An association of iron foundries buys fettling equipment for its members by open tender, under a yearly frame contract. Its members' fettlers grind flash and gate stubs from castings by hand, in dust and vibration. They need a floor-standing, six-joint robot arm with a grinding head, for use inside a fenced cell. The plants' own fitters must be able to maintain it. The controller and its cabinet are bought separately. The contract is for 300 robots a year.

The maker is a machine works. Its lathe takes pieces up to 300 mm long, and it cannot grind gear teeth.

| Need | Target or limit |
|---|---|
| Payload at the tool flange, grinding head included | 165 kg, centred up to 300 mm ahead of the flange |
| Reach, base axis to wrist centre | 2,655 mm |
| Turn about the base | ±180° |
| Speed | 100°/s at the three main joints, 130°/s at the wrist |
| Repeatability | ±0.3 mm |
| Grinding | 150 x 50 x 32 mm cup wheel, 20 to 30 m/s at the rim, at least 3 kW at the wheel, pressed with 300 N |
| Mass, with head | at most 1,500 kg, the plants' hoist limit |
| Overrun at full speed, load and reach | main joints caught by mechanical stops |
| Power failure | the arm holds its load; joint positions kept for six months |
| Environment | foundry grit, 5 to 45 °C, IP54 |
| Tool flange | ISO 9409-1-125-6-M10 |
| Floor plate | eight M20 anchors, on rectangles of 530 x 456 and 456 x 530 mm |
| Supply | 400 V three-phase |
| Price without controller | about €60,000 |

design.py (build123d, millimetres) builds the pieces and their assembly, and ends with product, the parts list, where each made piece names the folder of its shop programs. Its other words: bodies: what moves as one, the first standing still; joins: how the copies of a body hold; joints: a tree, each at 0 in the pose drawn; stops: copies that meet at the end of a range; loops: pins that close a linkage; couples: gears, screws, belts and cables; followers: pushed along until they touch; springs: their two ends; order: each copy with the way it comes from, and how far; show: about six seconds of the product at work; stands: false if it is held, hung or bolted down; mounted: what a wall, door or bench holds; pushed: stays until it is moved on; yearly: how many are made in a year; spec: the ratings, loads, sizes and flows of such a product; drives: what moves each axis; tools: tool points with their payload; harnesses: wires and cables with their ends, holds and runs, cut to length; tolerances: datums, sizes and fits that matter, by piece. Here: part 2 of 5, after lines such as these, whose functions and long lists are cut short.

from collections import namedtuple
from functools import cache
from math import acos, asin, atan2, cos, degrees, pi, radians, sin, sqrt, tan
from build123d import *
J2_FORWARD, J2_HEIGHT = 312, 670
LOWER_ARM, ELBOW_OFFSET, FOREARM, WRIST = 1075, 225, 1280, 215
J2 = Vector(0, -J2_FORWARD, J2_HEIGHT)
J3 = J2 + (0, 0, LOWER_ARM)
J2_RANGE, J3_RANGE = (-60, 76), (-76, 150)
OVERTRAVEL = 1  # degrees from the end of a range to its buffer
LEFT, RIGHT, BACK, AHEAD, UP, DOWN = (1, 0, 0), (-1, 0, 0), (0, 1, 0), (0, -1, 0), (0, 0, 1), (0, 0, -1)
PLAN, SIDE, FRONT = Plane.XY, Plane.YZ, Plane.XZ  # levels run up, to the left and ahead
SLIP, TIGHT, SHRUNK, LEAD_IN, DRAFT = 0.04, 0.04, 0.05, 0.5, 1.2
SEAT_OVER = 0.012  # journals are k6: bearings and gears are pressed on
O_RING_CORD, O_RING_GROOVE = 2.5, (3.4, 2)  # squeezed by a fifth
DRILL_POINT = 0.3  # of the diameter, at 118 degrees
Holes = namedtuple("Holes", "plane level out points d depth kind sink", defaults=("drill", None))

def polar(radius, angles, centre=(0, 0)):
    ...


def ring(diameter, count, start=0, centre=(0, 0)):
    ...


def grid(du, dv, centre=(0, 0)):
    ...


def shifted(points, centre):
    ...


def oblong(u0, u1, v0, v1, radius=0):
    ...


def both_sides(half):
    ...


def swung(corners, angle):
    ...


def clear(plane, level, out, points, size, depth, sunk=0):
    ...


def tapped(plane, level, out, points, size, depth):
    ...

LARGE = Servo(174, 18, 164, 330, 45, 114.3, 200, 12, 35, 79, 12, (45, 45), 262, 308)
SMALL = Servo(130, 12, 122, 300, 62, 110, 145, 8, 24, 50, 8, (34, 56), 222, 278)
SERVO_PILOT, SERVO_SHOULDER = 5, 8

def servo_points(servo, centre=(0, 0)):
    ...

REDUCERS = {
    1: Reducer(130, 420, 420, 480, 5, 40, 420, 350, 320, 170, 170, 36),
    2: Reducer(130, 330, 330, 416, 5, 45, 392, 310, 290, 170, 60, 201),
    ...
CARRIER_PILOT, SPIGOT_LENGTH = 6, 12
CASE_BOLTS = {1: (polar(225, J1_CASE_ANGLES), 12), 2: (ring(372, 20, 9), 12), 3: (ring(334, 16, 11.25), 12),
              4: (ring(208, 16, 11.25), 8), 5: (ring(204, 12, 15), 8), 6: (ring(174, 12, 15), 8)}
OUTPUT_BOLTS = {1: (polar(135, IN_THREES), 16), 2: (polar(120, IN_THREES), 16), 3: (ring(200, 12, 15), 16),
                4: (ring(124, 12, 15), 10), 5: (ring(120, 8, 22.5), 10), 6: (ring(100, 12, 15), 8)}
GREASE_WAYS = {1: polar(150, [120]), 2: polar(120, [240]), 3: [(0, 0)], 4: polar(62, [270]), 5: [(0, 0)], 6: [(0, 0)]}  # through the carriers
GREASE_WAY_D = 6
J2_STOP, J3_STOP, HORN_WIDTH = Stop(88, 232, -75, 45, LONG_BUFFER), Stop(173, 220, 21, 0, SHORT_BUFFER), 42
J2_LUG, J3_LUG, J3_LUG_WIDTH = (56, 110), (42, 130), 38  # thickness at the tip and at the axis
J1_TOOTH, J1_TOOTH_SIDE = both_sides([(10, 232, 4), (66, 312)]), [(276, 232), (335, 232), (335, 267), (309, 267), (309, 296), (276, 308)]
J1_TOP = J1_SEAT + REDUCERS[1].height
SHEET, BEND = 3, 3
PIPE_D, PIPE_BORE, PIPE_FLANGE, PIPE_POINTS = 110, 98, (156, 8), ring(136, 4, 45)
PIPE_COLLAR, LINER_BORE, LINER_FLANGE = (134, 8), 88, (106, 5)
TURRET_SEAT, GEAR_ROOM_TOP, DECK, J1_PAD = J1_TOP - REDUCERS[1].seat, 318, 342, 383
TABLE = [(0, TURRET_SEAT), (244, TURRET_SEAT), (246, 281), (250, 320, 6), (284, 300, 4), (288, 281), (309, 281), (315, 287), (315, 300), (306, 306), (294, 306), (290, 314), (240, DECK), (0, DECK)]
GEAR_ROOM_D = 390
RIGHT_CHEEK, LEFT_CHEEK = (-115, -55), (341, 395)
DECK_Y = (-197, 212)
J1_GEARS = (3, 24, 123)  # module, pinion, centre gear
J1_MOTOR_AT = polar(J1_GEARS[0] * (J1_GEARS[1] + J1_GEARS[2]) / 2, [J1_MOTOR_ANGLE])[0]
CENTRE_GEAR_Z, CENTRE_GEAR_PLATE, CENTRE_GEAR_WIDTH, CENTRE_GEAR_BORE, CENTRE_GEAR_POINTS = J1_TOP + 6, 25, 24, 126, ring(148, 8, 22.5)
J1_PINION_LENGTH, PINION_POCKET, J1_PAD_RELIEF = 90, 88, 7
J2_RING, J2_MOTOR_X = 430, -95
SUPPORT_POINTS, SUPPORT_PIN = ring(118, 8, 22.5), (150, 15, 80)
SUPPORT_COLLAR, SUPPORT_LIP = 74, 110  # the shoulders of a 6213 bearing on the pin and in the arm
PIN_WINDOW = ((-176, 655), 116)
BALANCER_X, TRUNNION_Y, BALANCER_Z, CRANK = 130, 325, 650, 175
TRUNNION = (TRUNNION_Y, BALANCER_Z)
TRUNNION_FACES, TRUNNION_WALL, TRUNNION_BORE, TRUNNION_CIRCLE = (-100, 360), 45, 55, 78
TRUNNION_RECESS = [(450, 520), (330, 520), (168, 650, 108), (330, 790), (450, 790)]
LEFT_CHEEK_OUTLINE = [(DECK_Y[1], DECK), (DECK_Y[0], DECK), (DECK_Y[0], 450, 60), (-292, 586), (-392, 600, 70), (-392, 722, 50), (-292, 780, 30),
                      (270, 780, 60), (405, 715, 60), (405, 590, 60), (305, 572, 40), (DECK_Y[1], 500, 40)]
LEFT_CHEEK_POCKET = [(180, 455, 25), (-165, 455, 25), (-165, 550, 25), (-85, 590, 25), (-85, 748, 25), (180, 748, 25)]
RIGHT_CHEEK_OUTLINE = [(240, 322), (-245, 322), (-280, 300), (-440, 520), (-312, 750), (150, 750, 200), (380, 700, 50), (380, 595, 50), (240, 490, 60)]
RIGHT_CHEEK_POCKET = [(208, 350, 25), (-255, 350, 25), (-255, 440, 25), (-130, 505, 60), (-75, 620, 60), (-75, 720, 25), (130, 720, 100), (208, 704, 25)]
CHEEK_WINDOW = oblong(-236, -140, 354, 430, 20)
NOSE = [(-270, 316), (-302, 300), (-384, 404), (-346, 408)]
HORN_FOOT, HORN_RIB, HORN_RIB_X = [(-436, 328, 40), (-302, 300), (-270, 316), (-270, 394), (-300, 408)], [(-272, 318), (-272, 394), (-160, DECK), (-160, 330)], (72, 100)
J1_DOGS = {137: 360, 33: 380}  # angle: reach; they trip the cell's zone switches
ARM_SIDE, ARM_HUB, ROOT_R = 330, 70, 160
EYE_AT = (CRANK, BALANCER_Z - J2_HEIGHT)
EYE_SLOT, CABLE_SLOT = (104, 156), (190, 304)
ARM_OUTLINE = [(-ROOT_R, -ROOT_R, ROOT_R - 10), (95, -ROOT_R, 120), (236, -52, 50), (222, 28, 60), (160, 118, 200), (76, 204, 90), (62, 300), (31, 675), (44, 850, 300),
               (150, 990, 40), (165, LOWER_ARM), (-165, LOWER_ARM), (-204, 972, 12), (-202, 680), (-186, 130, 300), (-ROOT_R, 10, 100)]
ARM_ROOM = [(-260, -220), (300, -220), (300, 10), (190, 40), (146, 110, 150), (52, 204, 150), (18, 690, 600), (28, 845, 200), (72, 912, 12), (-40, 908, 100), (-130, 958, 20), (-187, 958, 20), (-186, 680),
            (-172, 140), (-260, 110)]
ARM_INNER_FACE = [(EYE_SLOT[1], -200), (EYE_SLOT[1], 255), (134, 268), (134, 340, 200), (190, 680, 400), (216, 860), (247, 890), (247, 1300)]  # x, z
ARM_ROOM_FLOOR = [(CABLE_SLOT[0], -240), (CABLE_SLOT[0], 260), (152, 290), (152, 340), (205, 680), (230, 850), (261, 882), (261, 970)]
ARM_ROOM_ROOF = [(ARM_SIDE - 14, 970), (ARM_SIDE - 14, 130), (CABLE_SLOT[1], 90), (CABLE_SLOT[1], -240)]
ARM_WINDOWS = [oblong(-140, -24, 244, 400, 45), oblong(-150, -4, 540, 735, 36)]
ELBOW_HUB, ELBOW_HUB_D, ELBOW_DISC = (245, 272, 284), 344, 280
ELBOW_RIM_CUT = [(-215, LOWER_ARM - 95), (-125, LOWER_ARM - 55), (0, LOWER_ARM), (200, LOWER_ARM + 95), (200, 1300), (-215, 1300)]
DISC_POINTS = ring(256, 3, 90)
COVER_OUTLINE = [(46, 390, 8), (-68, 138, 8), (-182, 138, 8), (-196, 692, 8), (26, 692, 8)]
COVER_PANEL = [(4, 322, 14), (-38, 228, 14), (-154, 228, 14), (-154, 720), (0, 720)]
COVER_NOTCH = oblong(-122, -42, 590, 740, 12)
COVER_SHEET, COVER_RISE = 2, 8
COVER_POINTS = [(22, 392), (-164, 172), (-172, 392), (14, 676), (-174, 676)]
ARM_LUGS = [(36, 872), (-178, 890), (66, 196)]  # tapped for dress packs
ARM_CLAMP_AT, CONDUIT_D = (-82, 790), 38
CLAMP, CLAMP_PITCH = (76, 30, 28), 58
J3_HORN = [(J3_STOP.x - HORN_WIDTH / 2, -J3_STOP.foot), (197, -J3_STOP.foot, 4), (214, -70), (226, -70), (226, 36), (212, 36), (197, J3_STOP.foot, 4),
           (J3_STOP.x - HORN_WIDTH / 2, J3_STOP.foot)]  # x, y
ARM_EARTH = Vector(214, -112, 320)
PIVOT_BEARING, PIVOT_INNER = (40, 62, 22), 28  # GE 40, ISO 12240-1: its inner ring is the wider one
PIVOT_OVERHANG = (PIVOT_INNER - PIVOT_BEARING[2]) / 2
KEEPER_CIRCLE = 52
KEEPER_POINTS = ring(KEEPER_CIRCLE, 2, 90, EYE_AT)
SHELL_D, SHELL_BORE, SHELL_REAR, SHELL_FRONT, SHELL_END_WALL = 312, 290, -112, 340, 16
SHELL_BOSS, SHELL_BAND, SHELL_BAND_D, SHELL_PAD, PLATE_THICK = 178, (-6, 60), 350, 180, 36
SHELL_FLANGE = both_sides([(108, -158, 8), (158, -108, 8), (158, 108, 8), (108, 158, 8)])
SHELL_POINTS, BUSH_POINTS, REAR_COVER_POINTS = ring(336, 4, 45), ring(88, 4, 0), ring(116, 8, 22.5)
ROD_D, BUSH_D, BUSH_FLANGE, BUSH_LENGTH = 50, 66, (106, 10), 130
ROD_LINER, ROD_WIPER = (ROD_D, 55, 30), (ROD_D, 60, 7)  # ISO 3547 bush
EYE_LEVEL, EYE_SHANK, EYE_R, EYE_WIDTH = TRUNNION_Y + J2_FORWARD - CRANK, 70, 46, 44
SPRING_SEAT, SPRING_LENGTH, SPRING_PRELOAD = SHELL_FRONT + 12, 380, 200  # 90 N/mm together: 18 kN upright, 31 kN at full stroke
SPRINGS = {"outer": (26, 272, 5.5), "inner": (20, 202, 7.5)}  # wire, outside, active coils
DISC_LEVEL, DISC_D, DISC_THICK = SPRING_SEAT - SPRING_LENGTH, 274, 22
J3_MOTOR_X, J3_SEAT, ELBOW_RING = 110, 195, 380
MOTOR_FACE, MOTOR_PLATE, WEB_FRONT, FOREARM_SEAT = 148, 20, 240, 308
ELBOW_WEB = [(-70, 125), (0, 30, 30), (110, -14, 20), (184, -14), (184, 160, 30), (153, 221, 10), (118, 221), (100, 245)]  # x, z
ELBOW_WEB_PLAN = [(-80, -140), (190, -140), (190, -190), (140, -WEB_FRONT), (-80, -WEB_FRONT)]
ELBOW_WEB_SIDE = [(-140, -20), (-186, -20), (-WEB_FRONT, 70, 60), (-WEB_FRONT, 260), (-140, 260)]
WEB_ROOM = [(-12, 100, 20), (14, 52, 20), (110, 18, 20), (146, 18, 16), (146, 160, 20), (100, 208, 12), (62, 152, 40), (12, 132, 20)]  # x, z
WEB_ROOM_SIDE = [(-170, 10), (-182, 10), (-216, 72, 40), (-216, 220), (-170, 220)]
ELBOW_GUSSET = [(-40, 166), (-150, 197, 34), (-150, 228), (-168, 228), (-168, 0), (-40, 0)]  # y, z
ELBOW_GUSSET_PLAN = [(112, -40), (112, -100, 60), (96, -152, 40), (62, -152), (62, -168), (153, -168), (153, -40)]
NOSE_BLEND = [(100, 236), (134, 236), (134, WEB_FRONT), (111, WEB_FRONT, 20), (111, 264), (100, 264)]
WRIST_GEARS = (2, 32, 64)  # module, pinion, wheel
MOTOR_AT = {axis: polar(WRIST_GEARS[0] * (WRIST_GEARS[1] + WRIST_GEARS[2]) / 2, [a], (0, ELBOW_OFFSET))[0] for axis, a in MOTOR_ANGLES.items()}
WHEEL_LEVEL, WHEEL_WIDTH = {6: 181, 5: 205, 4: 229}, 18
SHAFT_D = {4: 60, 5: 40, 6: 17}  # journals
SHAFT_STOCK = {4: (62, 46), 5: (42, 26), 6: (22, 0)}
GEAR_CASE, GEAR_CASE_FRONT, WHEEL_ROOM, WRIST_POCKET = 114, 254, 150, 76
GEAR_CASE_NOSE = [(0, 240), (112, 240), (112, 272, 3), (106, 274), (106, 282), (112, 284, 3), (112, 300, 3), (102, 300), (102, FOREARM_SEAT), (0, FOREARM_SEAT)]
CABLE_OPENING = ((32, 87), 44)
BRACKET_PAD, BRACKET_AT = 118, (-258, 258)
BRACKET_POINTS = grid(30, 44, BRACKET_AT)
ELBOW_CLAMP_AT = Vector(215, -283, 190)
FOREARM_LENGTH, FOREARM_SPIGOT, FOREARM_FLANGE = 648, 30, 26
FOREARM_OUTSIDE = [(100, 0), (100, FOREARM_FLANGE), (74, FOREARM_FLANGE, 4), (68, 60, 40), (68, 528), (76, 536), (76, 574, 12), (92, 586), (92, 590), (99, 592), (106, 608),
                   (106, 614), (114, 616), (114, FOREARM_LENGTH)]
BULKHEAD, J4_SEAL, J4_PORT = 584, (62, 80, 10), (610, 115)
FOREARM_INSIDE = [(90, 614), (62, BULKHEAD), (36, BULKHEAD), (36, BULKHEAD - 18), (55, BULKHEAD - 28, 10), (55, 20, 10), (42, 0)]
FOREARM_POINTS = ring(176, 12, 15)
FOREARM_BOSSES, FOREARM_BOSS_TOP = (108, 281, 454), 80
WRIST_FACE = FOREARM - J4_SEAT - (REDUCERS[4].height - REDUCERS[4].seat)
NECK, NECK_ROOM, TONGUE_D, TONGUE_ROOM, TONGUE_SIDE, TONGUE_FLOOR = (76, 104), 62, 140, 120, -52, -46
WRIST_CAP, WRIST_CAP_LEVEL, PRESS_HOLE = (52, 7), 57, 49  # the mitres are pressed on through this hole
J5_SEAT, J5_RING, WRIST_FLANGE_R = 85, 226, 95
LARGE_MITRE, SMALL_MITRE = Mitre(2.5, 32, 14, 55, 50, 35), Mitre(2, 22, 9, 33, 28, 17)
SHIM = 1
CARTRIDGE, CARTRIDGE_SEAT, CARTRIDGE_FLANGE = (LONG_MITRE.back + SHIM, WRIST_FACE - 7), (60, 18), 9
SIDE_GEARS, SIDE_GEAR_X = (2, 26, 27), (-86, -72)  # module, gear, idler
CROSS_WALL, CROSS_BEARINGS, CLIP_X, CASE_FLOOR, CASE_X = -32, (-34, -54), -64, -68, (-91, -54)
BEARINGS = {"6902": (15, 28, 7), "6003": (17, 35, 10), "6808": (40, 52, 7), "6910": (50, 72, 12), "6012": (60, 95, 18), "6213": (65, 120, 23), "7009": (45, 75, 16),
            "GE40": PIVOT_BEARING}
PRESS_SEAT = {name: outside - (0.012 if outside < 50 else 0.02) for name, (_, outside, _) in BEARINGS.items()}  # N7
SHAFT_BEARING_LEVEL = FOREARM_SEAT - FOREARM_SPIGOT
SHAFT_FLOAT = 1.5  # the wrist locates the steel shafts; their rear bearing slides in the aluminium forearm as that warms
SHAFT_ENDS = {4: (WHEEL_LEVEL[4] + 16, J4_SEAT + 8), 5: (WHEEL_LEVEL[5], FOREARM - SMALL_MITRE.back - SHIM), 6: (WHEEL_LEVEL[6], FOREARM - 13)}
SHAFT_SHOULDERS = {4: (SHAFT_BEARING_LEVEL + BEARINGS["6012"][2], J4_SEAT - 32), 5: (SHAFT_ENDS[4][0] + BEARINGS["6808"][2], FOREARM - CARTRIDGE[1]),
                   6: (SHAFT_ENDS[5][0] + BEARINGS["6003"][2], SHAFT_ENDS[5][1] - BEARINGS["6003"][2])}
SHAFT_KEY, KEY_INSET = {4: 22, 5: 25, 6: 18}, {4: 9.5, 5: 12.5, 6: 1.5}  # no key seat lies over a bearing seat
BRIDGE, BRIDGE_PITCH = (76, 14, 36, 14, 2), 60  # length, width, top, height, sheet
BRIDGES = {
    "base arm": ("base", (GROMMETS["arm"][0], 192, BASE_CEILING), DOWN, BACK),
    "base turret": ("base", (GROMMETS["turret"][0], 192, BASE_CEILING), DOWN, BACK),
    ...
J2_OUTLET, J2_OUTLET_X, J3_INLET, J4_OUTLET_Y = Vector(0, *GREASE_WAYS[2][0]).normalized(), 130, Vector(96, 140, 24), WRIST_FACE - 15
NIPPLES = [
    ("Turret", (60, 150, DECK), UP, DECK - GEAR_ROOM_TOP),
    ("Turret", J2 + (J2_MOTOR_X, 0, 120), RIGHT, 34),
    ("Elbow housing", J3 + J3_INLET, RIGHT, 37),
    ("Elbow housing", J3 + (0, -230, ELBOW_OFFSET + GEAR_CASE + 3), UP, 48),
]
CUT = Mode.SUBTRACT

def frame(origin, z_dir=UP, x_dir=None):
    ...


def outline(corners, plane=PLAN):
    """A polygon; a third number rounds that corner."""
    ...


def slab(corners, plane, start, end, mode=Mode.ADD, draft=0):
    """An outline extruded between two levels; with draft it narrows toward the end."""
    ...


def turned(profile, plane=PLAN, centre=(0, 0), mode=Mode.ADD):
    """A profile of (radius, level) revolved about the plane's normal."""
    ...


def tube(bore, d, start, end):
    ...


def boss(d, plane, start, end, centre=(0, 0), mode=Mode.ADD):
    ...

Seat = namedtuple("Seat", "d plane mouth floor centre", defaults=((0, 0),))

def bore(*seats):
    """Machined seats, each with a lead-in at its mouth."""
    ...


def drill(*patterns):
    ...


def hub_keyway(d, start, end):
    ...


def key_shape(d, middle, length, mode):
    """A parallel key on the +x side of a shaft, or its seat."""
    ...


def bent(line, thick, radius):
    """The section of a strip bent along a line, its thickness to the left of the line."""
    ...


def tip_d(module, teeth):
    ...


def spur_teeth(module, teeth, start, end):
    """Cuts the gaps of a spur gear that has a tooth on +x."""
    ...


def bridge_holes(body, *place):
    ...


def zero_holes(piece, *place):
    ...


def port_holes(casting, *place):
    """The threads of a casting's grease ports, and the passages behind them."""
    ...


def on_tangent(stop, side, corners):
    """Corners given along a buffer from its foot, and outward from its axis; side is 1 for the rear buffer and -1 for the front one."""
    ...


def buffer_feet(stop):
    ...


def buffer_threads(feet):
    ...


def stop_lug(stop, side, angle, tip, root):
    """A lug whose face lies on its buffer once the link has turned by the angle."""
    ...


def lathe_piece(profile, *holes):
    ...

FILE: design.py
BRIDGE_LINE = [(-BRIDGE[0] / 2, 0), (-BRIDGE[2] / 2 + BRIDGE[4], 0), (-BRIDGE[2] / 2 + BRIDGE[4], BRIDGE[3] - BRIDGE[4]),
               (BRIDGE[2] / 2 - BRIDGE[4], BRIDGE[3] - BRIDGE[4]), (BRIDGE[2] / 2 - BRIDGE[4], 0), (BRIDGE[0] / 2, 0)]
BRIDGE_HOLES = clear(PLAN, BRIDGE[4], 1, ring(BRIDGE_PITCH, 2), 6, BRIDGE[4])
TIE_HOLES = Holes(PLAN, BRIDGE[3], 1, ring(13, 2), 6, BRIDGE[4])  # for a tie round a cable that crosses the bridge


@cache
def make_tie_bridge():
    with BuildPart() as bridge:
        slab(bent(BRIDGE_LINE, BRIDGE[4], BRIDGE[4]), FRONT, -BRIDGE[1] / 2, BRIDGE[1] / 2)
        drill(BRIDGE_HOLES, TIE_HOLES)
    return bridge.part


# ================================================================ Turret and J1 gears
CENTRE_GEAR_HOLES = clear(PLAN, CENTRE_GEAR_WIDTH, 1, CENTRE_GEAR_POINTS, 8, CENTRE_GEAR_WIDTH, 8)
CENTRE_GEAR_WINDOWS = Holes(PLAN, CENTRE_GEAR_WIDTH, 1, ring(254, 8), 70, CENTRE_GEAR_PLATE)
CENTRE_GEAR_SEAT = Seat(REDUCERS[1].sleeve + 4, PLAN, CENTRE_GEAR_WIDTH - CENTRE_GEAR_PLATE, 0)
CENTRE_GEAR_CLAMPS = Holes(PLAN, CENTRE_GEAR_WIDTH, 1, ring(290, 4, 22.5), 8, CENTRE_GEAR_PLATE)


def make_centre_gear():
    module, _, teeth = J1_GEARS
    with BuildPart() as gear:
        boss(tip_d(module, teeth), PLAN, CENTRE_GEAR_SEAT.mouth, CENTRE_GEAR_WIDTH)
        bore(CENTRE_GEAR_SEAT, Seat(CENTRE_GEAR_BORE, PLAN, CENTRE_GEAR_WIDTH, 0))
        drill(CENTRE_GEAR_WINDOWS, CENTRE_GEAR_HOLES, CENTRE_GEAR_CLAMPS)
        spur_teeth(module, teeth, CENTRE_GEAR_SEAT.mouth, CENTRE_GEAR_WIDTH)
    return gear.part


# A keyed gear along z from 0: its teeth lie from start to end, the rest is hub. One that is shrunk on is bored `under` its shaft's size.
Gear = namedtuple("Gear", "module teeth start end length hub bore recess under", defaults=(0, 0))
PINION_LENGTH = {axis: level + WHEEL_WIDTH + 1 - MOTOR_FACE - SERVO_SHOULDER for axis, level in WHEEL_LEVEL.items()}
J1_PINION = Gear(*J1_GEARS[:2], J1_PINION_LENGTH - CENTRE_GEAR_WIDTH - 2, J1_PINION_LENGTH, J1_PINION_LENGTH, 54, LARGE.shaft,
                 J1_PINION_LENGTH + SERVO_SHOULDER - LARGE.reach - 1)
PINIONS = {axis: Gear(*WRIST_GEARS[:2], length - WHEEL_WIDTH - 2, length, length, 40, SMALL.shaft) for axis, length in PINION_LENGTH.items()}
WHEELS = {axis: Gear(WRIST_GEARS[0], WRIST_GEARS[2], 0, WHEEL_WIDTH, bearing_level - SHIM - WHEEL_LEVEL[axis], hub, SHAFT_D[axis], under=(SHRUNK - SEAT_OVER) * (axis < 6))
          for axis, bearing_level, hub in ((4, SHAFT_BEARING_LEVEL, 82), (5, SHAFT_ENDS[4][0], 56), (6, SHAFT_ENDS[5][0], 39))}
SIDE_GEAR = Gear(*SIDE_GEARS[:2], 0, SIDE_GEAR_X[1] - SIDE_GEAR_X[0], CLIP_X - 2 * SHIM - SIDE_GEAR_X[0], 28, SMALL_MITRE.bore)  # two shims clear the circlip's lugs


def gear_profile(gear):
    r, hub, tip = (gear.bore - gear.under) / 2, gear.hub / 2, tip_d(gear.module, gear.teeth) / 2
    outside = [(hub, 0), (hub, gear.start), (tip, gear.start), (tip, gear.end)] if gear.start else [(tip, 0), (tip, gear.end), (hub, gear.end), (hub, gear.length - 1), (hub - 1, gear.length)]
    end = gear.length - gear.recess
    mouth = [(24, gear.length), (24, end), (r, end)] if gear.recess else [(r + LEAD_IN, end), (r, end - LEAD_IN)]
    return [(r, LEAD_IN), (r + LEAD_IN, 0), *outside, *mouth]


@cache
def keyed_gear(gear):
    with BuildPart() as piece:
        turned(gear_profile(gear))
        hub_keyway(gear.bore, 0, gear.length)
        spur_teeth(*gear[:4])
    return piece.part


def make_j1_pinion():
    return keyed_gear(J1_PINION)


J2_AT = (-J2_FORWARD, J2_HEIGHT)
PIPE_SEAL = (PIPE_D, 130, 12)
TURRET_SEATS = {
    "reducer": Seat(REDUCERS[1].spigot, PLAN, TURRET_SEAT, J1_TOP + 1),
    "seal": Seat(PIPE_SEAL[1], PLAN, GEAR_ROOM_TOP, GEAR_ROOM_TOP + PIPE_SEAL[2]),
    "collar": Seat(PIPE_D + 1.6, PLAN, GEAR_ROOM_TOP + PIPE_SEAL[2], DECK + PIPE_COLLAR[1]),  # its narrow gap keeps grit off the seal
    "J1 motor": Seat(LARGE.pilot, PLAN, J1_PAD, J1_PAD - SERVO_PILOT - 1, J1_MOTOR_AT),
    "J2 motor": Seat(LARGE.pilot, SIDE, J2_MOTOR_X, J2_MOTOR_X + SERVO_PILOT + 1, J2_AT),
    "J2 reducer": Seat(REDUCERS[2].spigot, SIDE, RIGHT_CHEEK[1], RIGHT_CHEEK[1] - REDUCERS[2].seat - 1, J2_AT),
    "support": Seat(SUPPORT_PIN[2], SIDE, LEFT_CHEEK[1], LEFT_CHEEK[0], J2_AT),
    "right trunnion": Seat(TRUNNION_BORE, SIDE, TRUNNION_FACES[0], TRUNNION_FACES[0] + TRUNNION_WALL, TRUNNION),
    "left trunnion": Seat(TRUNNION_BORE, SIDE, TRUNNION_FACES[1], TRUNNION_FACES[1] - TRUNNION_WALL, TRUNNION),
}
TURRET_BOLTS = clear(PLAN, DECK, 1, *CASE_BOLTS[1], DECK - TURRET_SEAT, 17)
J2_CASE_HOLES = clear(SIDE, RIGHT_CHEEK[0], -1, shifted(CASE_BOLTS[2][0], J2_AT), 12, RIGHT_CHEEK[1] - RIGHT_CHEEK[0], 20)
CABLE_BRACKET_AT = (sum(CABLE_SLOT) / 2, -175, DECK)
CABLE_BRACKET_POINTS = ring(24, 2, 90)
TRUNNION_POINTS = ring(TRUNNION_CIRCLE, 4, 45, TRUNNION)
# The left cheek is a casting of its own, so that a three-axis machine reaches the J2 seat
CHEEK_FOOT_TOP = 440
CHEEK_POINTS = [(y, z) for y in (-165, -55, 70, 180) for z in (378, 420)]
CHEEK_PINS = [(-110, 400), (125, 400)]
CHEEK_FOOT = 30
CHEEK_BOLTS = clear(SIDE, LEFT_CHEEK[0] - CHEEK_FOOT, -1, CHEEK_POINTS, 16, CHEEK_FOOT)
J2_BUFFER_FEET = [Pos(J2) * foot for foot in buffer_feet(J2_STOP)]
# The dowel holes of cheek and yoke plate are reamed through both pieces once the bearings have centred them; each piece is drawn with them at size
TURRET_HOLES = [TURRET_BOLTS, J2_CASE_HOLES, CHEEK_BOLTS._replace(level=LEFT_CHEEK[0], out=1), Holes(SIDE, LEFT_CHEEK[0], 1, CHEEK_PINS, 12, CHEEK_FOOT + 1, "ream"),
                tapped(PLAN, J1_PAD, 1, servo_points(LARGE, J1_MOTOR_AT), 12, 20), tapped(SIDE, J2_MOTOR_X, -1, servo_points(LARGE, J2_AT), 12, 20),
                tapped(SIDE, TRUNNION_FACES[0], -1, TRUNNION_POINTS, 8, 17), *buffer_threads(J2_BUFFER_FEET), tapped(frame(CABLE_BRACKET_AT), 0, 1, CABLE_BRACKET_POINTS, 6, 11),
                *bridge_holes("turret", (0, 0, 0)), *port_holes("Turret", (0, 0, 0)), *zero_holes("Turret", (0, 0, 0))]
J2_HORN = shifted(on_tangent(J2_STOP, 1, [(0, 30, 8), (0, -HORN_WIDTH / 2)]) + on_tangent(J2_STOP, -1, [(0, -HORN_WIDTH / 2), (0, 30, 8)]), J2_AT) + HORN_FOOT
TURRET_CLAMPS = Holes(SIDE, -80, -1, [(-40, 680), (150, 680), (150, 480), (-90, 480)], 8, 25)


@cache
def turret_body():
    with BuildPart() as cheek:
        slab(RIGHT_CHEEK_OUTLINE, SIDE, *RIGHT_CHEEK)
        slab(RIGHT_CHEEK_POCKET, SIDE, RIGHT_CHEEK[0], -80, CUT, draft=5)
        slab(CHEEK_WINDOW, SIDE, *RIGHT_CHEEK, CUT)
    with BuildPart() as tooth:
        slab(J1_TOOTH, FRONT, 0, -400)
        slab(J1_TOOTH_SIDE, SIDE, -100, 100, Mode.INTERSECT)
    with BuildPart() as turret:
        turned(TABLE)
        foot = LEFT_CHEEK[0] - CHEEK_FOOT
        slab([(-60, 290), (315, 290), (LEFT_CHEEK[0], 312), (LEFT_CHEEK[0], CHEEK_FOOT_TOP), (foot, CHEEK_FOOT_TOP, 6), (foot, DECK, 16), (-60, DECK)],
             FRONT, -DECK_Y[1], -DECK_Y[0])
        add(cheek.part)
        turned([(0, RIGHT_CHEEK[0]), (J2_RING / 2, RIGHT_CHEEK[0], 12), (J2_RING / 2, RIGHT_CHEEK[1]), (0, RIGHT_CHEEK[1])], SIDE, J2_AT)
        slab(NOSE, SIDE, RIGHT_CHEEK[1] - 10, J2_STOP.x)
        slab(J2_HORN, SIDE, J2_STOP.x - HORN_WIDTH / 2, J2_STOP.x + HORN_WIDTH / 2)
        slab(HORN_RIB, SIDE, *HORN_RIB_X)
        add(tooth.part)
        half = LARGE.flange / 2
        slab(shifted(oblong(-half, half, -half, half, 14), J1_MOTOR_AT), PLAN, 328, J1_PAD - 4)
        slab(shifted(oblong(-half, half - J1_PAD_RELIEF, -half, half, 10), J1_MOTOR_AT), PLAN, 328, J1_PAD)  # no cutter reaches the strip beside the cheek
        boss(PINION_POCKET + 20, PLAN, TURRET_SEAT + 1, DECK, J1_MOTOR_AT)
        boss(PIPE_COLLAR[0], PLAN, DECK, DECK + PIPE_COLLAR[1])
        slab([(*p, 6) for p in grid(100, 24, BRIDGES["outside"][1])], PLAN, 300, DECK)
        for angle, reach in J1_DOGS.items():
            slab(swung([(296, -22), (reach, -10, 6), (reach, 10, 6), (296, 22)], angle), PLAN, 288, 305)
        turned([(0, TURRET_SEAT), (GEAR_ROOM_D / 2 + 2, TURRET_SEAT), (GEAR_ROOM_D / 2, GEAR_ROOM_TOP, 5), (0, GEAR_ROOM_TOP)], mode=CUT)
        boss(PINION_POCKET, PLAN, TURRET_SEATS["reducer"].floor, J1_PAD, J1_MOTOR_AT, CUT)
        turned([(0, J2_MOTOR_X), (150, J2_MOTOR_X), (160, RIGHT_CHEEK[0]), (0, RIGHT_CHEEK[0])], SIDE, J2_AT, CUT)
        boss(PINION_POCKET, SIDE, *RIGHT_CHEEK, J2_AT, CUT)
        slab(TRUNNION_RECESS, SIDE, RIGHT_CHEEK[0], TRUNNION_FACES[0], CUT, draft=16)
        bore(*[seat for name, seat in TURRET_SEATS.items() if name not in ("support", "left trunnion")])
    return turret.part


def make_turret():
    with BuildPart() as turret:
        add(turret_body())
        drill(TURRET_CLAMPS, *TURRET_HOLES)
    return turret.part


CHEEK_PADS = [(-105, 420), (-108, 516), (-90, 612), (-90, 648)]
CHEEK_HOLES = [tapped(SIDE, LEFT_CHEEK[0], -1, CHEEK_POINTS, 16, 27), Holes(SIDE, LEFT_CHEEK[0], -1, CHEEK_PINS, 12, 22, "ream"),
               tapped(SIDE, LEFT_CHEEK[1], 1, shifted(SUPPORT_POINTS, J2_AT), 10, 18), tapped(SIDE, TRUNNION_FACES[1], 1, TRUNNION_POINTS, 8, 17),
               tapped(SIDE, LEFT_CHEEK[1] + 4, 1, [*CHEEK_PADS, (196, 708), (196, 744)], 8, 12)]
CHEEK_CLAMPS = Holes(SIDE, LEFT_CHEEK[1], 1, [(-130, 480), (150, 480), (-55, 720), (150, 720)], 8, 22)


@cache
def left_cheek_body():
    inner, outer = LEFT_CHEEK
    with BuildPart() as cheek:
        slab(LEFT_CHEEK_OUTLINE, SIDE, outer - 8, inner, draft=DRAFT)
        slab(LEFT_CHEEK_OUTLINE, SIDE, outer - 8, outer, draft=40)
        slab(LEFT_CHEEK_POCKET, SIDE, inner, outer - 22, CUT, draft=8)
        turned([(0, TRUNNION_FACES[1] - TRUNNION_WALL), (54, TRUNNION_FACES[1] - TRUNNION_WALL), (60, inner), (0, inner)], SIDE, TRUNNION)
        for centre in CHEEK_PADS:
            turned([(0, outer), (15, outer), (12, outer + 4), (0, outer + 4)], SIDE, centre)
        slab(oblong(174, 218, 684, 768, 21), SIDE, outer, outer + 4, draft=10)
        slab(TRUNNION_RECESS, SIDE, outer, TRUNNION_FACES[1], CUT, draft=16)
        boss(PIN_WINDOW[1], SIDE, inner, outer, PIN_WINDOW[0], CUT)
        bore(TURRET_SEATS["support"], TURRET_SEATS["left trunnion"])
    return cheek.part


def make_left_cheek():
    with BuildPart() as cheek:
        add(left_cheek_body())
        drill(CHEEK_CLAMPS, *CHEEK_HOLES)
    return cheek.part


def pin_profile(flange, thick, body, wall, collar, reach, journal, width):
    """A flanged pin along z from under its flange: through a wall, a collar on to the bearing, and the journal."""
    r, end = journal / 2, reach + width
    return [(0, -thick), (flange / 2 - 2, -thick), (flange / 2, 2 - thick), (flange / 2, 0), ((body - SLIP) / 2, 0), ((body - SLIP) / 2, wall - 1), (body / 2 - 1, wall),
            (collar / 2, wall), (collar / 2, reach), (r, reach), (r, end - 1), (r - 1, end), (0, end)]


SUPPORT_PROFILE = pin_profile(*SUPPORT_PIN, LEFT_CHEEK[1] - LEFT_CHEEK[0], SUPPORT_COLLAR, LEFT_CHEEK[1] - ARM_SIDE - 1, BEARINGS["6213"][0] - SLIP / 2,
                              BEARINGS["6213"][2] + 1)  # the bearing floats
SUPPORT_HOLES = clear(PLAN, -SUPPORT_PIN[1], -1, SUPPORT_POINTS, 10, SUPPORT_PIN[1])
TRUNNION_PROFILE = pin_profile(100, 14, TRUNNION_BORE, TRUNNION_WALL, 46, TRUNNION_FACES[1] - BALANCER_X - SHELL_BOSS - PIVOT_OVERHANG, PIVOT_BEARING[0] + SEAT_OVER, PIVOT_INNER - 1)
TRUNNION_HOLES = clear(PLAN, -14, -1, ring(TRUNNION_CIRCLE, 4, 45), 8, 14, 8)


def make_support_pin():
    return lathe_piece(SUPPORT_PROFILE, SUPPORT_HOLES)


@cache
def make_trunnion_pin():
    return lathe_piece(TRUNNION_PROFILE, TRUNNION_HOLES)


CABLE_BRACKET_SLOPE, CABLE_BRACKET_WIDTH = 65, 24
CABLE_BRACKET_LINE = [polar(150, [180 - CABLE_BRACKET_SLOPE], (-75, 0))[0], (-75, 0), (22, 0)]
CABLE_BRACKET_HOLES = clear(PLAN, SHEET, 1, CABLE_BRACKET_POINTS, 6, SHEET)


def make_cable_bracket():
    """Leads the harness up into the root of the lower arm"""
    with BuildPart() as bracket:
        slab(bent(CABLE_BRACKET_LINE, SHEET, BEND), SIDE, -CABLE_BRACKET_WIDTH / 2, CABLE_BRACKET_WIDTH / 2)
        drill(CABLE_BRACKET_HOLES)
    return bracket.part


# ================================================================ Lower arm
ELBOW_AT = (0, LOWER_ARM)
ARM_SEATS = {
    "J2": Seat(REDUCERS[2].pilot, SIDE, ARM_HUB, ARM_HUB + CARRIER_PILOT + 2),
    "J3": Seat(REDUCERS[3].pilot, SIDE, ELBOW_HUB[0], ELBOW_HUB[0] + CARRIER_PILOT + 1, ELBOW_AT),
    "support": Seat(PRESS_SEAT["6213"], SIDE, ARM_SIDE, ARM_SIDE - BEARINGS["6213"][2]),
    "eye": Seat(PIVOT_BEARING[0], SIDE, ARM_HUB + 4, CABLE_SLOT[0], EYE_AT),
}
J3_OUTPUT_HOLES = clear(SIDE, ELBOW_HUB[2], 1, shifted(OUTPUT_BOLTS[3][0], ELBOW_AT), 16, ELBOW_HUB[2] - ELBOW_HUB[0], 17)
J3_BUFFER_FEET = [Pos(0, *ELBOW_AT) * foot for foot in buffer_feet(J3_STOP)]
ARM_HOLES = [J3_OUTPUT_HOLES, tapped(SIDE, ARM_HUB, -1, *OUTPUT_BOLTS[2], 28), tapped(SIDE, ELBOW_HUB[2], 1, shifted(DISC_POINTS, ELBOW_AT), 5, 11),
             tapped(SIDE, ARM_SIDE, 1, COVER_POINTS + ARM_LUGS, 8, 17), Holes(SIDE, ARM_SIDE, 1, ring(CLAMP_PITCH, 2, 0, ARM_CLAMP_AT), 6, 14, "tap"),
             tapped(SIDE, CABLE_SLOT[0], 1, KEEPER_POINTS, 6, 12), tapped(frame(ARM_EARTH, LEFT), 0, 1, [(0, 0)], 6, 13), *buffer_threads(J3_BUFFER_FEET),
             Holes(SIDE, ARM_HUB, -1, GREASE_WAYS[2], GREASE_WAY_D, J2_OUTLET_X - ARM_HUB + 3, "blind"), *bridge_holes("lower arm", J2), *port_holes("Lower arm", J2),
             *zero_holes("Lower arm", J2)]
ARM_CLAMPS = [Holes(SIDE, ELBOW_HUB[1], 1, polar(156, (60, 120), ELBOW_AT), 8, ELBOW_HUB[1] - ELBOW_HUB[0]),
              Holes(SIDE, ARM_SIDE, 1, ring(144, 2), 8, ARM_SIDE - CABLE_SLOT[1])]
J2_LUGS = [stop_lug(J2_STOP, side, end - side * OVERTRAVEL, *J2_LUG) for side, end in zip((1, -1), J2_RANGE)]


@cache
def arm_room():
    with BuildPart() as room:
        slab(ARM_ROOM, SIDE, 100, ARM_SIDE)
        slab(ARM_ROOM_FLOOR + ARM_ROOM_ROOF, FRONT, -320, 320, Mode.INTERSECT)
    return room.part

@cache
def lower_arm_body():
    with BuildPart() as arm:
        slab(ARM_OUTLINE, SIDE, ARM_SIDE, 120, draft=DRAFT)
        slab([*ARM_INNER_FACE, (100, 1300), (100, -200)], FRONT, -320, 320, CUT)
        hub, r = ELBOW_HUB, ELBOW_HUB_D / 2
        turned([(0, hub[0]), (138, hub[0]), (140, hub[0] + 2), (r - 2, hub[0] + 2), (r, ARM_SIDE), (0, ARM_SIDE)], SIDE, ELBOW_AT)
        slab(ELBOW_RIM_CUT, SIDE, hub[1], ARM_SIDE, CUT)
        turned([(0, hub[1]), (146, hub[1]), (150, ARM_SIDE), (0, ARM_SIDE)], SIDE, ELBOW_AT, CUT)
        boss(ELBOW_DISC, SIDE, hub[1], hub[2], ELBOW_AT)
        boss(REDUCERS[2].carrier, SIDE, ARM_HUB, EYE_SLOT[1] + 2)
        slab([(60, -135), (234, -56, 46), (220, 30, 46), (70, 132)], SIDE, ARM_HUB + 4, EYE_SLOT[0])
        for lug in J2_LUGS:
            slab(lug, SIDE, ARM_HUB + 4, EYE_SLOT[0])
        slab(oblong(112, 300, -200, 200), SIDE, *EYE_SLOT, CUT)
        add(arm_room(), mode=CUT)
        for window in ARM_WINDOWS:
            slab(window, SIDE, CABLE_SLOT[1], ARM_SIDE, CUT)
        pilot = REDUCERS[2].pilot / 2 - 3
        turned([(0, ARM_HUB), (pilot, ARM_HUB), (pilot, 86), (100, 100, 10), (100, CABLE_SLOT[0]), (0, CABLE_SLOT[0])], SIDE, mode=CUT)
        boss(SUPPORT_LIP, SIDE, CABLE_SLOT[1], ARM_SIDE, mode=CUT)
        boss(70, SIDE, CABLE_SLOT[1], ARM_SIDE, EYE_AT, CUT)
        foot = Vector(BRIDGES["arm"][1]) - J2
        slab([(*p, 6) for p in grid(22, 84, (foot.Y, foot.Z))], SIDE, 145, foot.X)
        boss(20, SIDE, 145, ARM_EARTH.X, (ARM_EARTH.Y, ARM_EARTH.Z))
        slab(J3_HORN, PLAN, LOWER_ARM - J3_STOP.radius - HORN_WIDTH / 2, LOWER_ARM - J3_STOP.radius + HORN_WIDTH / 2)
        bore(*ARM_SEATS.values())
    return arm.part


def make_lower_arm():
    with BuildPart() as arm:
        add(lower_arm_body())
        drill(*ARM_CLAMPS, *ARM_HOLES)
    return arm.part


COVER_HOLES = clear(PLAN, COVER_SHEET, 1, COVER_POINTS, 8, COVER_SHEET)
COVER_SLOPE, COVER_BLANK = 45, oblong(-230, 80, 100, 760)


def cover_form(lift):
    """All that lies under the cover's inner face (lift 0) or its outer face (lift one thickness)."""
    with BuildPart() as form:
        slab(COVER_BLANK, PLAN, -30, lift)
        foot = offset(outline(COVER_PANEL), lift / cos(radians(COVER_SLOPE)), mode=Mode.PRIVATE) if lift else outline(COVER_PANEL)
        extrude(foot, COVER_RISE + lift, taper=COVER_SLOPE)
    return form.part


def make_arm_cover():
    with BuildPart() as cover:
        add(cover_form(COVER_SHEET))
        add(cover_form(0), mode=CUT)
        slab(COVER_OUTLINE, PLAN, -1, 20, Mode.INTERSECT)
        slab(COVER_NOTCH, PLAN, -1, 20, CUT)
        drill(COVER_HOLES)
    return cover.part


DISC_HOLES = clear(PLAN, SHEET, 1, DISC_POINTS, 5, SHEET)


def make_elbow_cover():
    return lathe_piece(tube(0, ELBOW_DISC, 0, SHEET), DISC_HOLES)


CLAMP_HOLES = clear(PLAN, 0, -1, ring(CLAMP_PITCH, 2), 6, CLAMP[2])


@cache
def make_clamp_half():
    with BuildPart() as half:
        slab(grid(*CLAMP[:2]), PLAN, 0, CLAMP[2])
        boss(CONDUIT_D, FRONT, -CLAMP[1], CLAMP[1], (0, CLAMP[2]), CUT)
        drill(CLAMP_HOLES)
    return half.part


EYE_PIN_LENGTH = CABLE_SLOT[0] - ARM_HUB - 4
EYE_PIN_PROFILE = [(0, -6), (32, -6), (32, 0), (20 - SLIP / 4, 0), (20 - SLIP / 4, EYE_PIN_LENGTH - 2), (19, EYE_PIN_LENGTH), (0, EYE_PIN_LENGTH)]
EYE_PIN_HOLES = clear(PLAN, -6, -1, ring(KEEPER_CIRCLE, 2, 90), 6, 6)
EYE_SPACER_PROFILE = tube(40.2, 46.5, 0, (EYE_SLOT[1] - EYE_SLOT[0] - PIVOT_INNER) / 2 - 0.5)


def make_eye_pin():
    return lathe_piece(EYE_PIN_PROFILE, EYE_PIN_HOLES)


@cache
def make_eye_spacer():
    return lathe_piece(EYE_SPACER_PROFILE)


# ================================================================ Balancer: z runs ahead from the trunnions, x along them
SHELL_SEATS = [Seat(SHELL_BORE + 4, PLAN, SHELL_FRONT, SHELL_FRONT - 6),
               *[Seat(PRESS_SEAT["GE40"], SIDE, side * SHELL_BOSS, side * (SHELL_BOSS - PIVOT_BEARING[2])) for side in (-1, 1)],
               *[Seat(52, SIDE, side * (SHELL_BOSS - PIVOT_BEARING[2]), side * (SHELL_BOSS - PIVOT_BEARING[2] - PIVOT_OVERHANG - 1)) for side in (-1, 1)]]
SHELL_HOLES = [Holes(PLAN, SHELL_FRONT, 1, SHELL_POINTS, 16, 26, "tap"), Holes(PLAN, SHELL_REAR, -1, REAR_COVER_POINTS, 6, SHELL_END_WALL, "tap")]


@cache
def balancer_shell_body():
    r = SHELL_D / 2
    with BuildPart() as shell:
        turned([(0, SHELL_REAR), (78, SHELL_REAR), (80, SHELL_REAR + 3), (r - 20, SHELL_REAR + 5), (r, SHELL_REAR + 25), (r, SHELL_FRONT), (0, SHELL_FRONT)])
        slab(ring(SHELL_BAND_D, 12), PLAN, *SHELL_BAND)
        for angle in (45, 135):
            slab(swung(oblong(-SHELL_PAD, SHELL_PAD, -40, 40), angle), PLAN, *SHELL_BAND)
        slab(SHELL_FLANGE, PLAN, SHELL_FRONT - 26, SHELL_FRONT)
        turned([(0, -SHELL_BOSS), (58, -SHELL_BOSS), (72, -130), (72, 130), (58, SHELL_BOSS), (0, SHELL_BOSS)], SIDE)
        turned([(0, SHELL_REAR), (46, SHELL_REAR), (46, SHELL_REAR + SHELL_END_WALL), (SHELL_BORE / 2, SHELL_REAR + SHELL_END_WALL, 26),
                (SHELL_BORE / 2, SHELL_FRONT), (0, SHELL_FRONT)], mode=CUT)
        bore(*SHELL_SEATS)
    return shell.part


def make_balancer_shell():
    with BuildPart() as shell:
        add(balancer_shell_body())
        drill(*SHELL_HOLES)
    return shell.part


GATE_PAD = oblong(150, SHELL_FLANGE[1][0], -18, 18)
FRONT_PLATE_SPIGOT = SHELL_SEATS[0].d - 2 * SLIP
FRONT_PLATE_SEAT = Seat(BUSH_D, PLAN, PLATE_THICK, SPRING_SEAT - SHELL_FRONT)
FRONT_PLATE_HOLES = [clear(PLAN, PLATE_THICK, 1, SHELL_POINTS, 16, PLATE_THICK, 15), tapped(PLAN, PLATE_THICK, 1, BUSH_POINTS, 6, 14)]
FRONT_PLATE_VENTS = Holes(PLAN, PLATE_THICK, 1, ring(136, 4, 45), 8, PLATE_THICK + SHELL_FRONT - SPRING_SEAT)
VENT_THREADS = FRONT_PLATE_VENTS._replace(d=10, kind="tap")


@cache
def front_plate_body():
    with BuildPart() as plate:
        slab(SHELL_FLANGE, PLAN, 0, PLATE_THICK, draft=DRAFT)
        slab(GATE_PAD, PLAN, 0, 18)
        boss(FRONT_PLATE_SPIGOT, PLAN, -5, 0)
        turned([(0, -5), (140, -5), (138, SPRING_SEAT - SHELL_FRONT), (0, SPRING_SEAT - SHELL_FRONT)], mode=CUT)
        bore(FRONT_PLATE_SEAT)
    return plate.part


def make_balancer_front_plate():
    with BuildPart() as plate:
        add(front_plate_body())
        drill(VENT_THREADS, *FRONT_PLATE_HOLES)
    return plate.part


WIPER_LEVEL = BUSH_FLANGE[1] - ROD_WIPER[2]
LINER_LEVELS = (WIPER_LEVEL - ROD_LINER[2], -BUSH_LENGTH)


def bush_profile():
    """It holds a lined bush in each end, and the wiper in its mouth."""
    top, wiper, liner, free, outside = BUSH_FLANGE[1], ROD_WIPER[1] / 2, ROD_LINER[1] / 2, ROD_D / 2 + 1, (BUSH_D - SLIP) / 2
    front, rear = LINER_LEVELS[0], ROD_LINER[2] - BUSH_LENGTH
    return [(wiper + LEAD_IN, top), (BUSH_FLANGE[0] / 2, top), (BUSH_FLANGE[0] / 2, 0), (outside, 0), (outside, 1 - BUSH_LENGTH), (outside - 1, -BUSH_LENGTH),
            (liner + LEAD_IN, -BUSH_LENGTH), (liner, LEAD_IN - BUSH_LENGTH), (liner, rear), (free, rear), (free, front), (liner, front), (liner, WIPER_LEVEL - LEAD_IN),
            (liner + LEAD_IN, WIPER_LEVEL), (wiper, WIPER_LEVEL), (wiper, top - LEAD_IN)]


BUSH_HOLES = clear(PLAN, BUSH_FLANGE[1], 1, BUSH_POINTS, 6, BUSH_FLANGE[1], 6)


def make_rod_bush():
    return lathe_piece(bush_profile(), BUSH_HOLES)


ROD_LENGTH, ROD_PLAY = EYE_LEVEL - EYE_SHANK - DISC_LEVEL, 0.08
ROD_HOLES = [tapped(PLAN, 0, -1, [(0, 0)], 20, 36), tapped(PLAN, ROD_LENGTH, 1, [(0, 0)], 20, 36)]


def make_balancer_rod():
    return lathe_piece(tube(0, ROD_D - ROD_PLAY, 0, ROD_LENGTH), *ROD_HOLES)


EYE_OUTLINE = both_sides([(EYE_R, EYE_R, EYE_R - 1), (EYE_R, -25, 30), (26, -EYE_SHANK, 3)])
EYE_SEAT = Seat(PRESS_SEAT["GE40"], PLAN, EYE_WIDTH / 2, -PIVOT_BEARING[2] / 2)
EYE_RELIEF = Seat(55, PLAN, -PIVOT_BEARING[2] / 2, -EYE_WIDTH / 2)
EYE_THREAD = tapped(FRONT, EYE_SHANK, 1, [(0, 0)], 20, 25)


def make_rod_eye():
    with BuildPart() as eye:
        slab(EYE_OUTLINE, PLAN, -EYE_WIDTH / 2, EYE_WIDTH / 2)
        bore(EYE_SEAT, EYE_RELIEF)
        drill(EYE_THREAD)
    return eye.part


DISC_PROFILE = [(10.5, -DISC_THICK), (60, -DISC_THICK), (DISC_D / 2, -14), (DISC_D / 2, 0), (78, 0), (78, 8), (76, 10), (ROD_D / 2 + 1, 10), (ROD_D / 2, 9), (ROD_D / 2, 0), (10.5, 0)]


def make_spring_disc():
    return lathe_piece(DISC_PROFILE)


def coil_spring(wire, outside, coils):
    """The room that the coils take at their fitted length"""
    return lathe_piece(tube(outside - 2 * wire, outside, 0, SPRING_LENGTH))


def make_outer_spring():
    return coil_spring(*SPRINGS["outer"])


def make_inner_spring():
    return coil_spring(*SPRINGS["inner"])


# ================================================================ Elbow housing and forearm
FOREARM_AT, FOREARM_O_RING = (0, ELBOW_OFFSET), WHEEL_ROOM + 2
FOREARM_O_RING_SEAT = Seat(FOREARM_O_RING + 6, FRONT, FOREARM_SEAT, FOREARM_SEAT - O_RING_GROOVE[1], FOREARM_AT)
ELBOW_SEATS = {
    "reducer": Seat(REDUCERS[3].spigot, SIDE, J3_SEAT, J3_SEAT - SPIGOT_LENGTH - 1),
    "J3 motor": Seat(LARGE.pilot, SIDE, J3_MOTOR_X, J3_MOTOR_X + SERVO_PILOT + 1),
    "forearm": Seat(WHEEL_ROOM, FRONT, FOREARM_O_RING_SEAT.floor, SHAFT_BEARING_LEVEL - 1, FOREARM_AT),
    **{axis: Seat(SMALL.pilot, FRONT, MOTOR_FACE, MOTOR_FACE + SERVO_PILOT + 1, centre) for axis, centre in MOTOR_AT.items()},
}
WRIST_MOTOR_POINTS = [p for centre in MOTOR_AT.values() for p in servo_points(SMALL, centre)]
MOTOR_PLATE_SHAPE = [(u, v + ELBOW_OFFSET, 12) for u, v in ((-134, -134), (0, -134), (0, 0), (134, 0), (134, 134), (-134, 134))]
ELBOW_HOLES = [tapped(SIDE, J3_SEAT, 1, *CASE_BOLTS[3], 26), tapped(SIDE, J3_MOTOR_X, -1, servo_points(LARGE), 12, 23)._replace(kind="tap"),
               tapped(FRONT, MOTOR_FACE, -1, WRIST_MOTOR_POINTS, 8, 15), tapped(FRONT, FOREARM_SEAT, 1, shifted(FOREARM_POINTS, FOREARM_AT), 10, 22),
               tapped(SIDE, BRACKET_PAD, 1, BRACKET_POINTS, 6, 11), *bridge_holes("upper arm", J3), *port_holes("Elbow housing", J3), *zero_holes("Elbow housing", J3)]
J3_LUGS = [stop_lug(J3_STOP, side, -end - side * OVERTRAVEL, *J3_LUG) for side, end in zip((-1, 1), J3_RANGE)]


@cache
def elbow_housing_body():
    half, r = GEAR_CASE, ELBOW_RING / 2
    with BuildPart() as web:
        slab(ELBOW_WEB, FRONT, MOTOR_FACE + 4, WEB_FRONT)
        slab(ELBOW_WEB_PLAN, PLAN, -20, 260, Mode.INTERSECT)
        slab(ELBOW_WEB_SIDE, SIDE, -80, 190, Mode.INTERSECT)
    with BuildPart() as web_room:
        slab(WEB_ROOM, FRONT, MOTOR_FACE, WEB_FRONT)
        slab(WEB_ROOM_SIDE, SIDE, -80, 190, Mode.INTERSECT)
    with BuildPart() as gusset:
        slab(ELBOW_GUSSET, SIDE, 0, J3_SEAT)
        slab(ELBOW_GUSSET_PLAN, PLAN, 0, 260, Mode.INTERSECT)
    with BuildPart() as blend:
        turned(NOSE_BLEND, FRONT, FOREARM_AT)
        slab(ELBOW_WEB, FRONT, MOTOR_FACE, FOREARM_SEAT, Mode.INTERSECT)
        boss(CABLE_OPENING[1], FRONT, MOTOR_FACE, FOREARM_SEAT, CABLE_OPENING[0], CUT)
    with BuildPart() as elbow:
        turned([(0, J3_MOTOR_X), (128, J3_MOTOR_X), (166, 126), (172, 146), (r - 6, 148), (r, 154), (r, J3_SEAT - 14), (r - 6, J3_SEAT - 10), (r - 6, J3_SEAT), (0, J3_SEAT)], SIDE)
        case = [(-half, -half, 46), (-10, -half, 30), (72, -76, 60), (half, 10, 30), (half, half, 46), (-half, half, 46)]
        slab([(u, v + ELBOW_OFFSET, c) for u, v, c in case], FRONT, MOTOR_FACE + 4, GEAR_CASE_FRONT)
        turned(GEAR_CASE_NOSE, FRONT, FOREARM_AT)
        turned([(0, WEB_FRONT), (WRIST_POCKET / 2 + 7, WEB_FRONT), (WRIST_POCKET / 2 + 7, 278, 8), (0, 278)], FRONT, MOTOR_AT[4])
        slab(MOTOR_PLATE_SHAPE, FRONT, MOTOR_FACE, MOTOR_FACE + MOTOR_PLATE + 2)
        add([web.part, gusset.part, blend.part])
        slab([(20, -160), (112, -104), (150, -104), (150, -160)], PLAN, 26, 62)
        for lug in J3_LUGS:
            slab(lug, SIDE, J3_STOP.x - J3_LUG_WIDTH / 2, J3_STOP.x + J3_LUG_WIDTH / 2)
        slab([(*p, 6) for p in grid(50, 64, BRACKET_AT)], SIDE, 90, BRACKET_PAD)
        foot, nipple = Vector(BRIDGES["elbow"][1]) - J3, NIPPLES[-1][1] - J3
        slab([(*p, 6) for p in grid(84, 22, (foot.X, foot.Y))], PLAN, foot.Z, foot.Z + 52)
        boss(22, SIDE, J3_INLET.X, J3_MOTOR_X + 16, (J3_INLET.Y, J3_INLET.Z))
        boss(26, PLAN, nipple.Z - 10, nipple.Z, (nipple.X, nipple.Y))
        boss(REDUCERS[3].rear + 4, SIDE, J3_SEAT - REDUCERS[3].seat - 2, J3_SEAT, mode=CUT)
        boss(PINION_POCKET, SIDE, J3_MOTOR_X, J3_SEAT, mode=CUT)
        boss(WHEEL_ROOM - 6, FRONT, WHEEL_LEVEL[6] - 7, FOREARM_SEAT, FOREARM_AT, CUT)
        for axis, centre in MOTOR_AT.items():
            boss(WRIST_POCKET, FRONT, MOTOR_FACE, WHEEL_LEVEL[axis] + WHEEL_WIDTH + 18, centre, CUT)
        add(web_room.part, mode=CUT)
        boss(CABLE_OPENING[1], FRONT, MOTOR_FACE, WEB_FRONT, CABLE_OPENING[0], CUT)
        bore(FOREARM_O_RING_SEAT, *ELBOW_SEATS.values())
    return elbow.part


def make_elbow_housing():
    with BuildPart() as elbow:
        add(elbow_housing_body())
        drill(*ELBOW_HOLES)
    return elbow.part


BRACKET_FACE = ELBOW_CLAMP_AT.Y - CLAMP[2]
BRACKET_LINE = [(BRACKET_PAD, -200), (BRACKET_PAD, BRACKET_FACE - SHEET), (ELBOW_CLAMP_AT.X + 22, BRACKET_FACE - SHEET)]
BRACKET_Z = (ELBOW_CLAMP_AT.Z - 42, 292)
BRACKET_NOTCH = 224
BRACKET_CORNER = [(BRACKET_PAD + 25, BRACKET_Z[1]), (BRACKET_LINE[2][0], BRACKET_Z[1]), (BRACKET_LINE[2][0], ELBOW_CLAMP_AT.Z + 42)]
BRACKET_HOLES = [clear(SIDE, BRACKET_PAD + SHEET, 1, BRACKET_POINTS, 6, SHEET),
                 clear(FRONT, -BRACKET_FACE + SHEET, 1, ring(CLAMP_PITCH, 2, 90, (ELBOW_CLAMP_AT.X, ELBOW_CLAMP_AT.Z)), 6, SHEET)]


def make_conduit_bracket():
    with BuildPart() as bracket:
        slab(bent(BRACKET_LINE, SHEET, BEND), PLAN, *BRACKET_Z)
        slab(oblong(BRACKET_PAD, BRACKET_PAD + 25, BRACKET_Z[0], BRACKET_NOTCH), FRONT, 0, 400, CUT)
        slab(BRACKET_CORNER, FRONT, 0, 400, CUT)
        drill(*BRACKET_HOLES)
    return bracket.part


FOREARM_SEATS = [Seat(BEARINGS["6012"][1], PLAN, -FOREARM_SPIGOT, BEARINGS["6012"][2] + SHAFT_FLOAT - FOREARM_SPIGOT),
                 Seat(REDUCERS[4].spigot, PLAN, FOREARM_LENGTH, FOREARM_LENGTH - SPIGOT_LENGTH - 1), Seat(J4_SEAL[1], PLAN, BULKHEAD, BULKHEAD - J4_SEAL[2])]
FOREARM_BOLTS = clear(PLAN, FOREARM_FLANGE, 1, FOREARM_POINTS, 10, FOREARM_FLANGE)
FOREARM_HOLES = [FOREARM_BOLTS._replace(level=0, out=-1), tapped(PLAN, FOREARM_LENGTH, 1, *CASE_BOLTS[4], 20),
                 tapped(FRONT, -FOREARM_BOSS_TOP, -1, [p for z in FOREARM_BOSSES for p in ring(BRIDGE_PITCH, 2, 0, (0, z))], 6, 11),
                 *[holes for kind in (port_holes, zero_holes) for holes in kind("Forearm", J3 + (0, -FOREARM_SEAT, ELBOW_OFFSET), AHEAD)]]


@cache
def forearm_body():
    """z runs ahead from the seat on the elbow housing, y up."""
    spigot = (WHEEL_ROOM - SLIP) / 2
    with BuildPart() as forearm:
        turned([(0, -FOREARM_SPIGOT), (spigot, -FOREARM_SPIGOT), (spigot, 0), *FOREARM_OUTSIDE, (0, FOREARM_LENGTH)])
        for z in FOREARM_BOSSES:
            slab([(*p, 8) for p in grid(84, 24, (0, z))], FRONT, -45, -FOREARM_BOSS_TOP, draft=3)
        for plane, side in ((SIDE, -1), (FRONT, 1)):
            turned([(0, side * 76), (12, side * 76), (10, side * J4_PORT[1]), (0, side * J4_PORT[1])], plane, (0, J4_PORT[0]))
        turned([(0, FOREARM_LENGTH), (90, FOREARM_LENGTH), *FOREARM_INSIDE, (42, -FOREARM_SPIGOT), (0, -FOREARM_SPIGOT)], mode=CUT)
        bore(*FOREARM_SEATS)
    return forearm.part


def make_forearm():
    with BuildPart() as forearm:
        add(forearm_body())
        drill(*FOREARM_HOLES)
    return forearm.part


def shaft_keys(axis):
    """The middles of a drive shaft's two keys, ahead of J3."""
    inset = SHAFT_KEY[axis] / 2 + KEY_INSET[axis]
    return SHAFT_ENDS[axis][0] + inset, SHAFT_ENDS[axis][1] - inset


SHAFT_INNER_SEATS = {4: [("6808", 0)], 5: [("6003", 0), ("6003", 1)], 6: []}  # the bearing that an end carries
SHAFT_LEAD_IN = (0.3, 1)  # ground: depth, length
SEAT_SHOULDER = 1  # between a bearing's seat and the drill's cone; it touches the outer ring only
SEAT_RELIEF = (0.05, 16)  # depth, length: round a bearing's seat the journal is clear of its gear, whose grip would pinch the bearing


def drive_shaft(axis):
    """z runs ahead of J3."""
    (rear, front), (a, b), (stock, hollow), r = SHAFT_ENDS[axis], SHAFT_SHOULDERS[axis], SHAFT_STOCK[axis], (SHAFT_D[axis] + SEAT_OVER) / 2
    with BuildPart() as shaft:
        turned([(hollow / 2, rear), (r - SHAFT_LEAD_IN[0], rear), (r, rear + SHAFT_LEAD_IN[1]), (r, a), (stock / 2, a), (stock / 2, b), (r, b), (r, front - SHAFT_LEAD_IN[1]),
                (r - SHAFT_LEAD_IN[0], front), (hollow / 2, front)])
        for name, end in SHAFT_INNER_SEATS[axis]:
            mouth, way, drilled = SHAFT_ENDS[axis][end], 1 - 2 * end, BEARINGS[name][1] - 2 * SEAT_SHOULDER
            floor, seat = mouth + way * BEARINGS[name][2], PRESS_SEAT[name] / 2
            turned([(0, mouth), (seat, mouth), (seat, floor), (drilled / 2, floor), (0, floor + way * DRILL_POINT * drilled)], mode=CUT)
            turned(tube(2 * (r - SEAT_RELIEF[0]), stock, mouth, mouth + way * SEAT_RELIEF[1]), mode=CUT)
        for middle in shaft_keys(axis):
            key_shape(SHAFT_D[axis], middle, SHAFT_KEY[axis], CUT)
    return shaft.part


SEAL_TRACK = (SHAFT_STOCK[4][0] - 0.1, FOREARM_SEAT + BULKHEAD - 20, SHAFT_SHOULDERS[4][1])


def make_j4_shaft():
    with BuildPart() as shaft:
        add(drive_shaft(4))
        turned(tube(SEAL_TRACK[0], SHAFT_STOCK[4][0] + 2, *SEAL_TRACK[1:]), mode=CUT)
    return shaft.part


def make_j5_shaft():
    return drive_shaft(5)


def end_thread(level):
    """For the screw and washer that keep a gear on its shaft."""
    return tapped(PLAN, level, -1, [(0, 0)], 5, 13)


def make_j6_shaft():
    with BuildPart() as shaft:
        add(drive_shaft(6))
        drill(end_thread(SHAFT_ENDS[6][0]))
    return shaft.part


def make_j4_pinion():
    return keyed_gear(PINIONS[4])


def make_j5_pinion():
    return keyed_gear(PINIONS[5])


def make_j6_pinion():
    return keyed_gear(PINIONS[6])


def make_j4_gear():
    return keyed_gear(WHEELS[4])


def make_j5_gear():
    return keyed_gear(WHEELS[5])


def make_j6_gear():
    return keyed_gear(WHEELS[6])


# ================================================================ Wrist
CLIP_GROOVE = (37, 1.6)  # DIN 472 35 x 1.5


def cross_seats(centre, mouth):
    """The bearing seat of a cross shaft, and the lip behind it."""
    return [Seat(PRESS_SEAT["6003"], SIDE, mouth, CROSS_BEARINGS[0], centre), Seat(33, SIDE, CROSS_BEARINGS[0], CROSS_WALL, centre)]


WRIST_SEATS = {
    "pilot": Seat(REDUCERS[4].pilot, FRONT, -WRIST_FACE, CARTRIDGE_FLANGE - CARTRIDGE[1]),
    "cartridge": Seat(CARTRIDGE_SEAT[0], FRONT, CARTRIDGE_FLANGE - CARTRIDGE[1], CARTRIDGE_FLANGE + CARTRIDGE_SEAT[1] - CARTRIDGE[1]),
    "reducer": Seat(REDUCERS[5].spigot, SIDE, J5_SEAT, J5_SEAT - SPIGOT_LENGTH - 1),
    "cap": Seat(WRIST_CAP[0], FRONT, TONGUE_D / 2, WRIST_CAP_LEVEL),
}
WRIST_PRESS_HOLE = Seat(PRESS_HOLE, FRONT, WRIST_CAP_LEVEL, WRIST_CAP_LEVEL - 6)
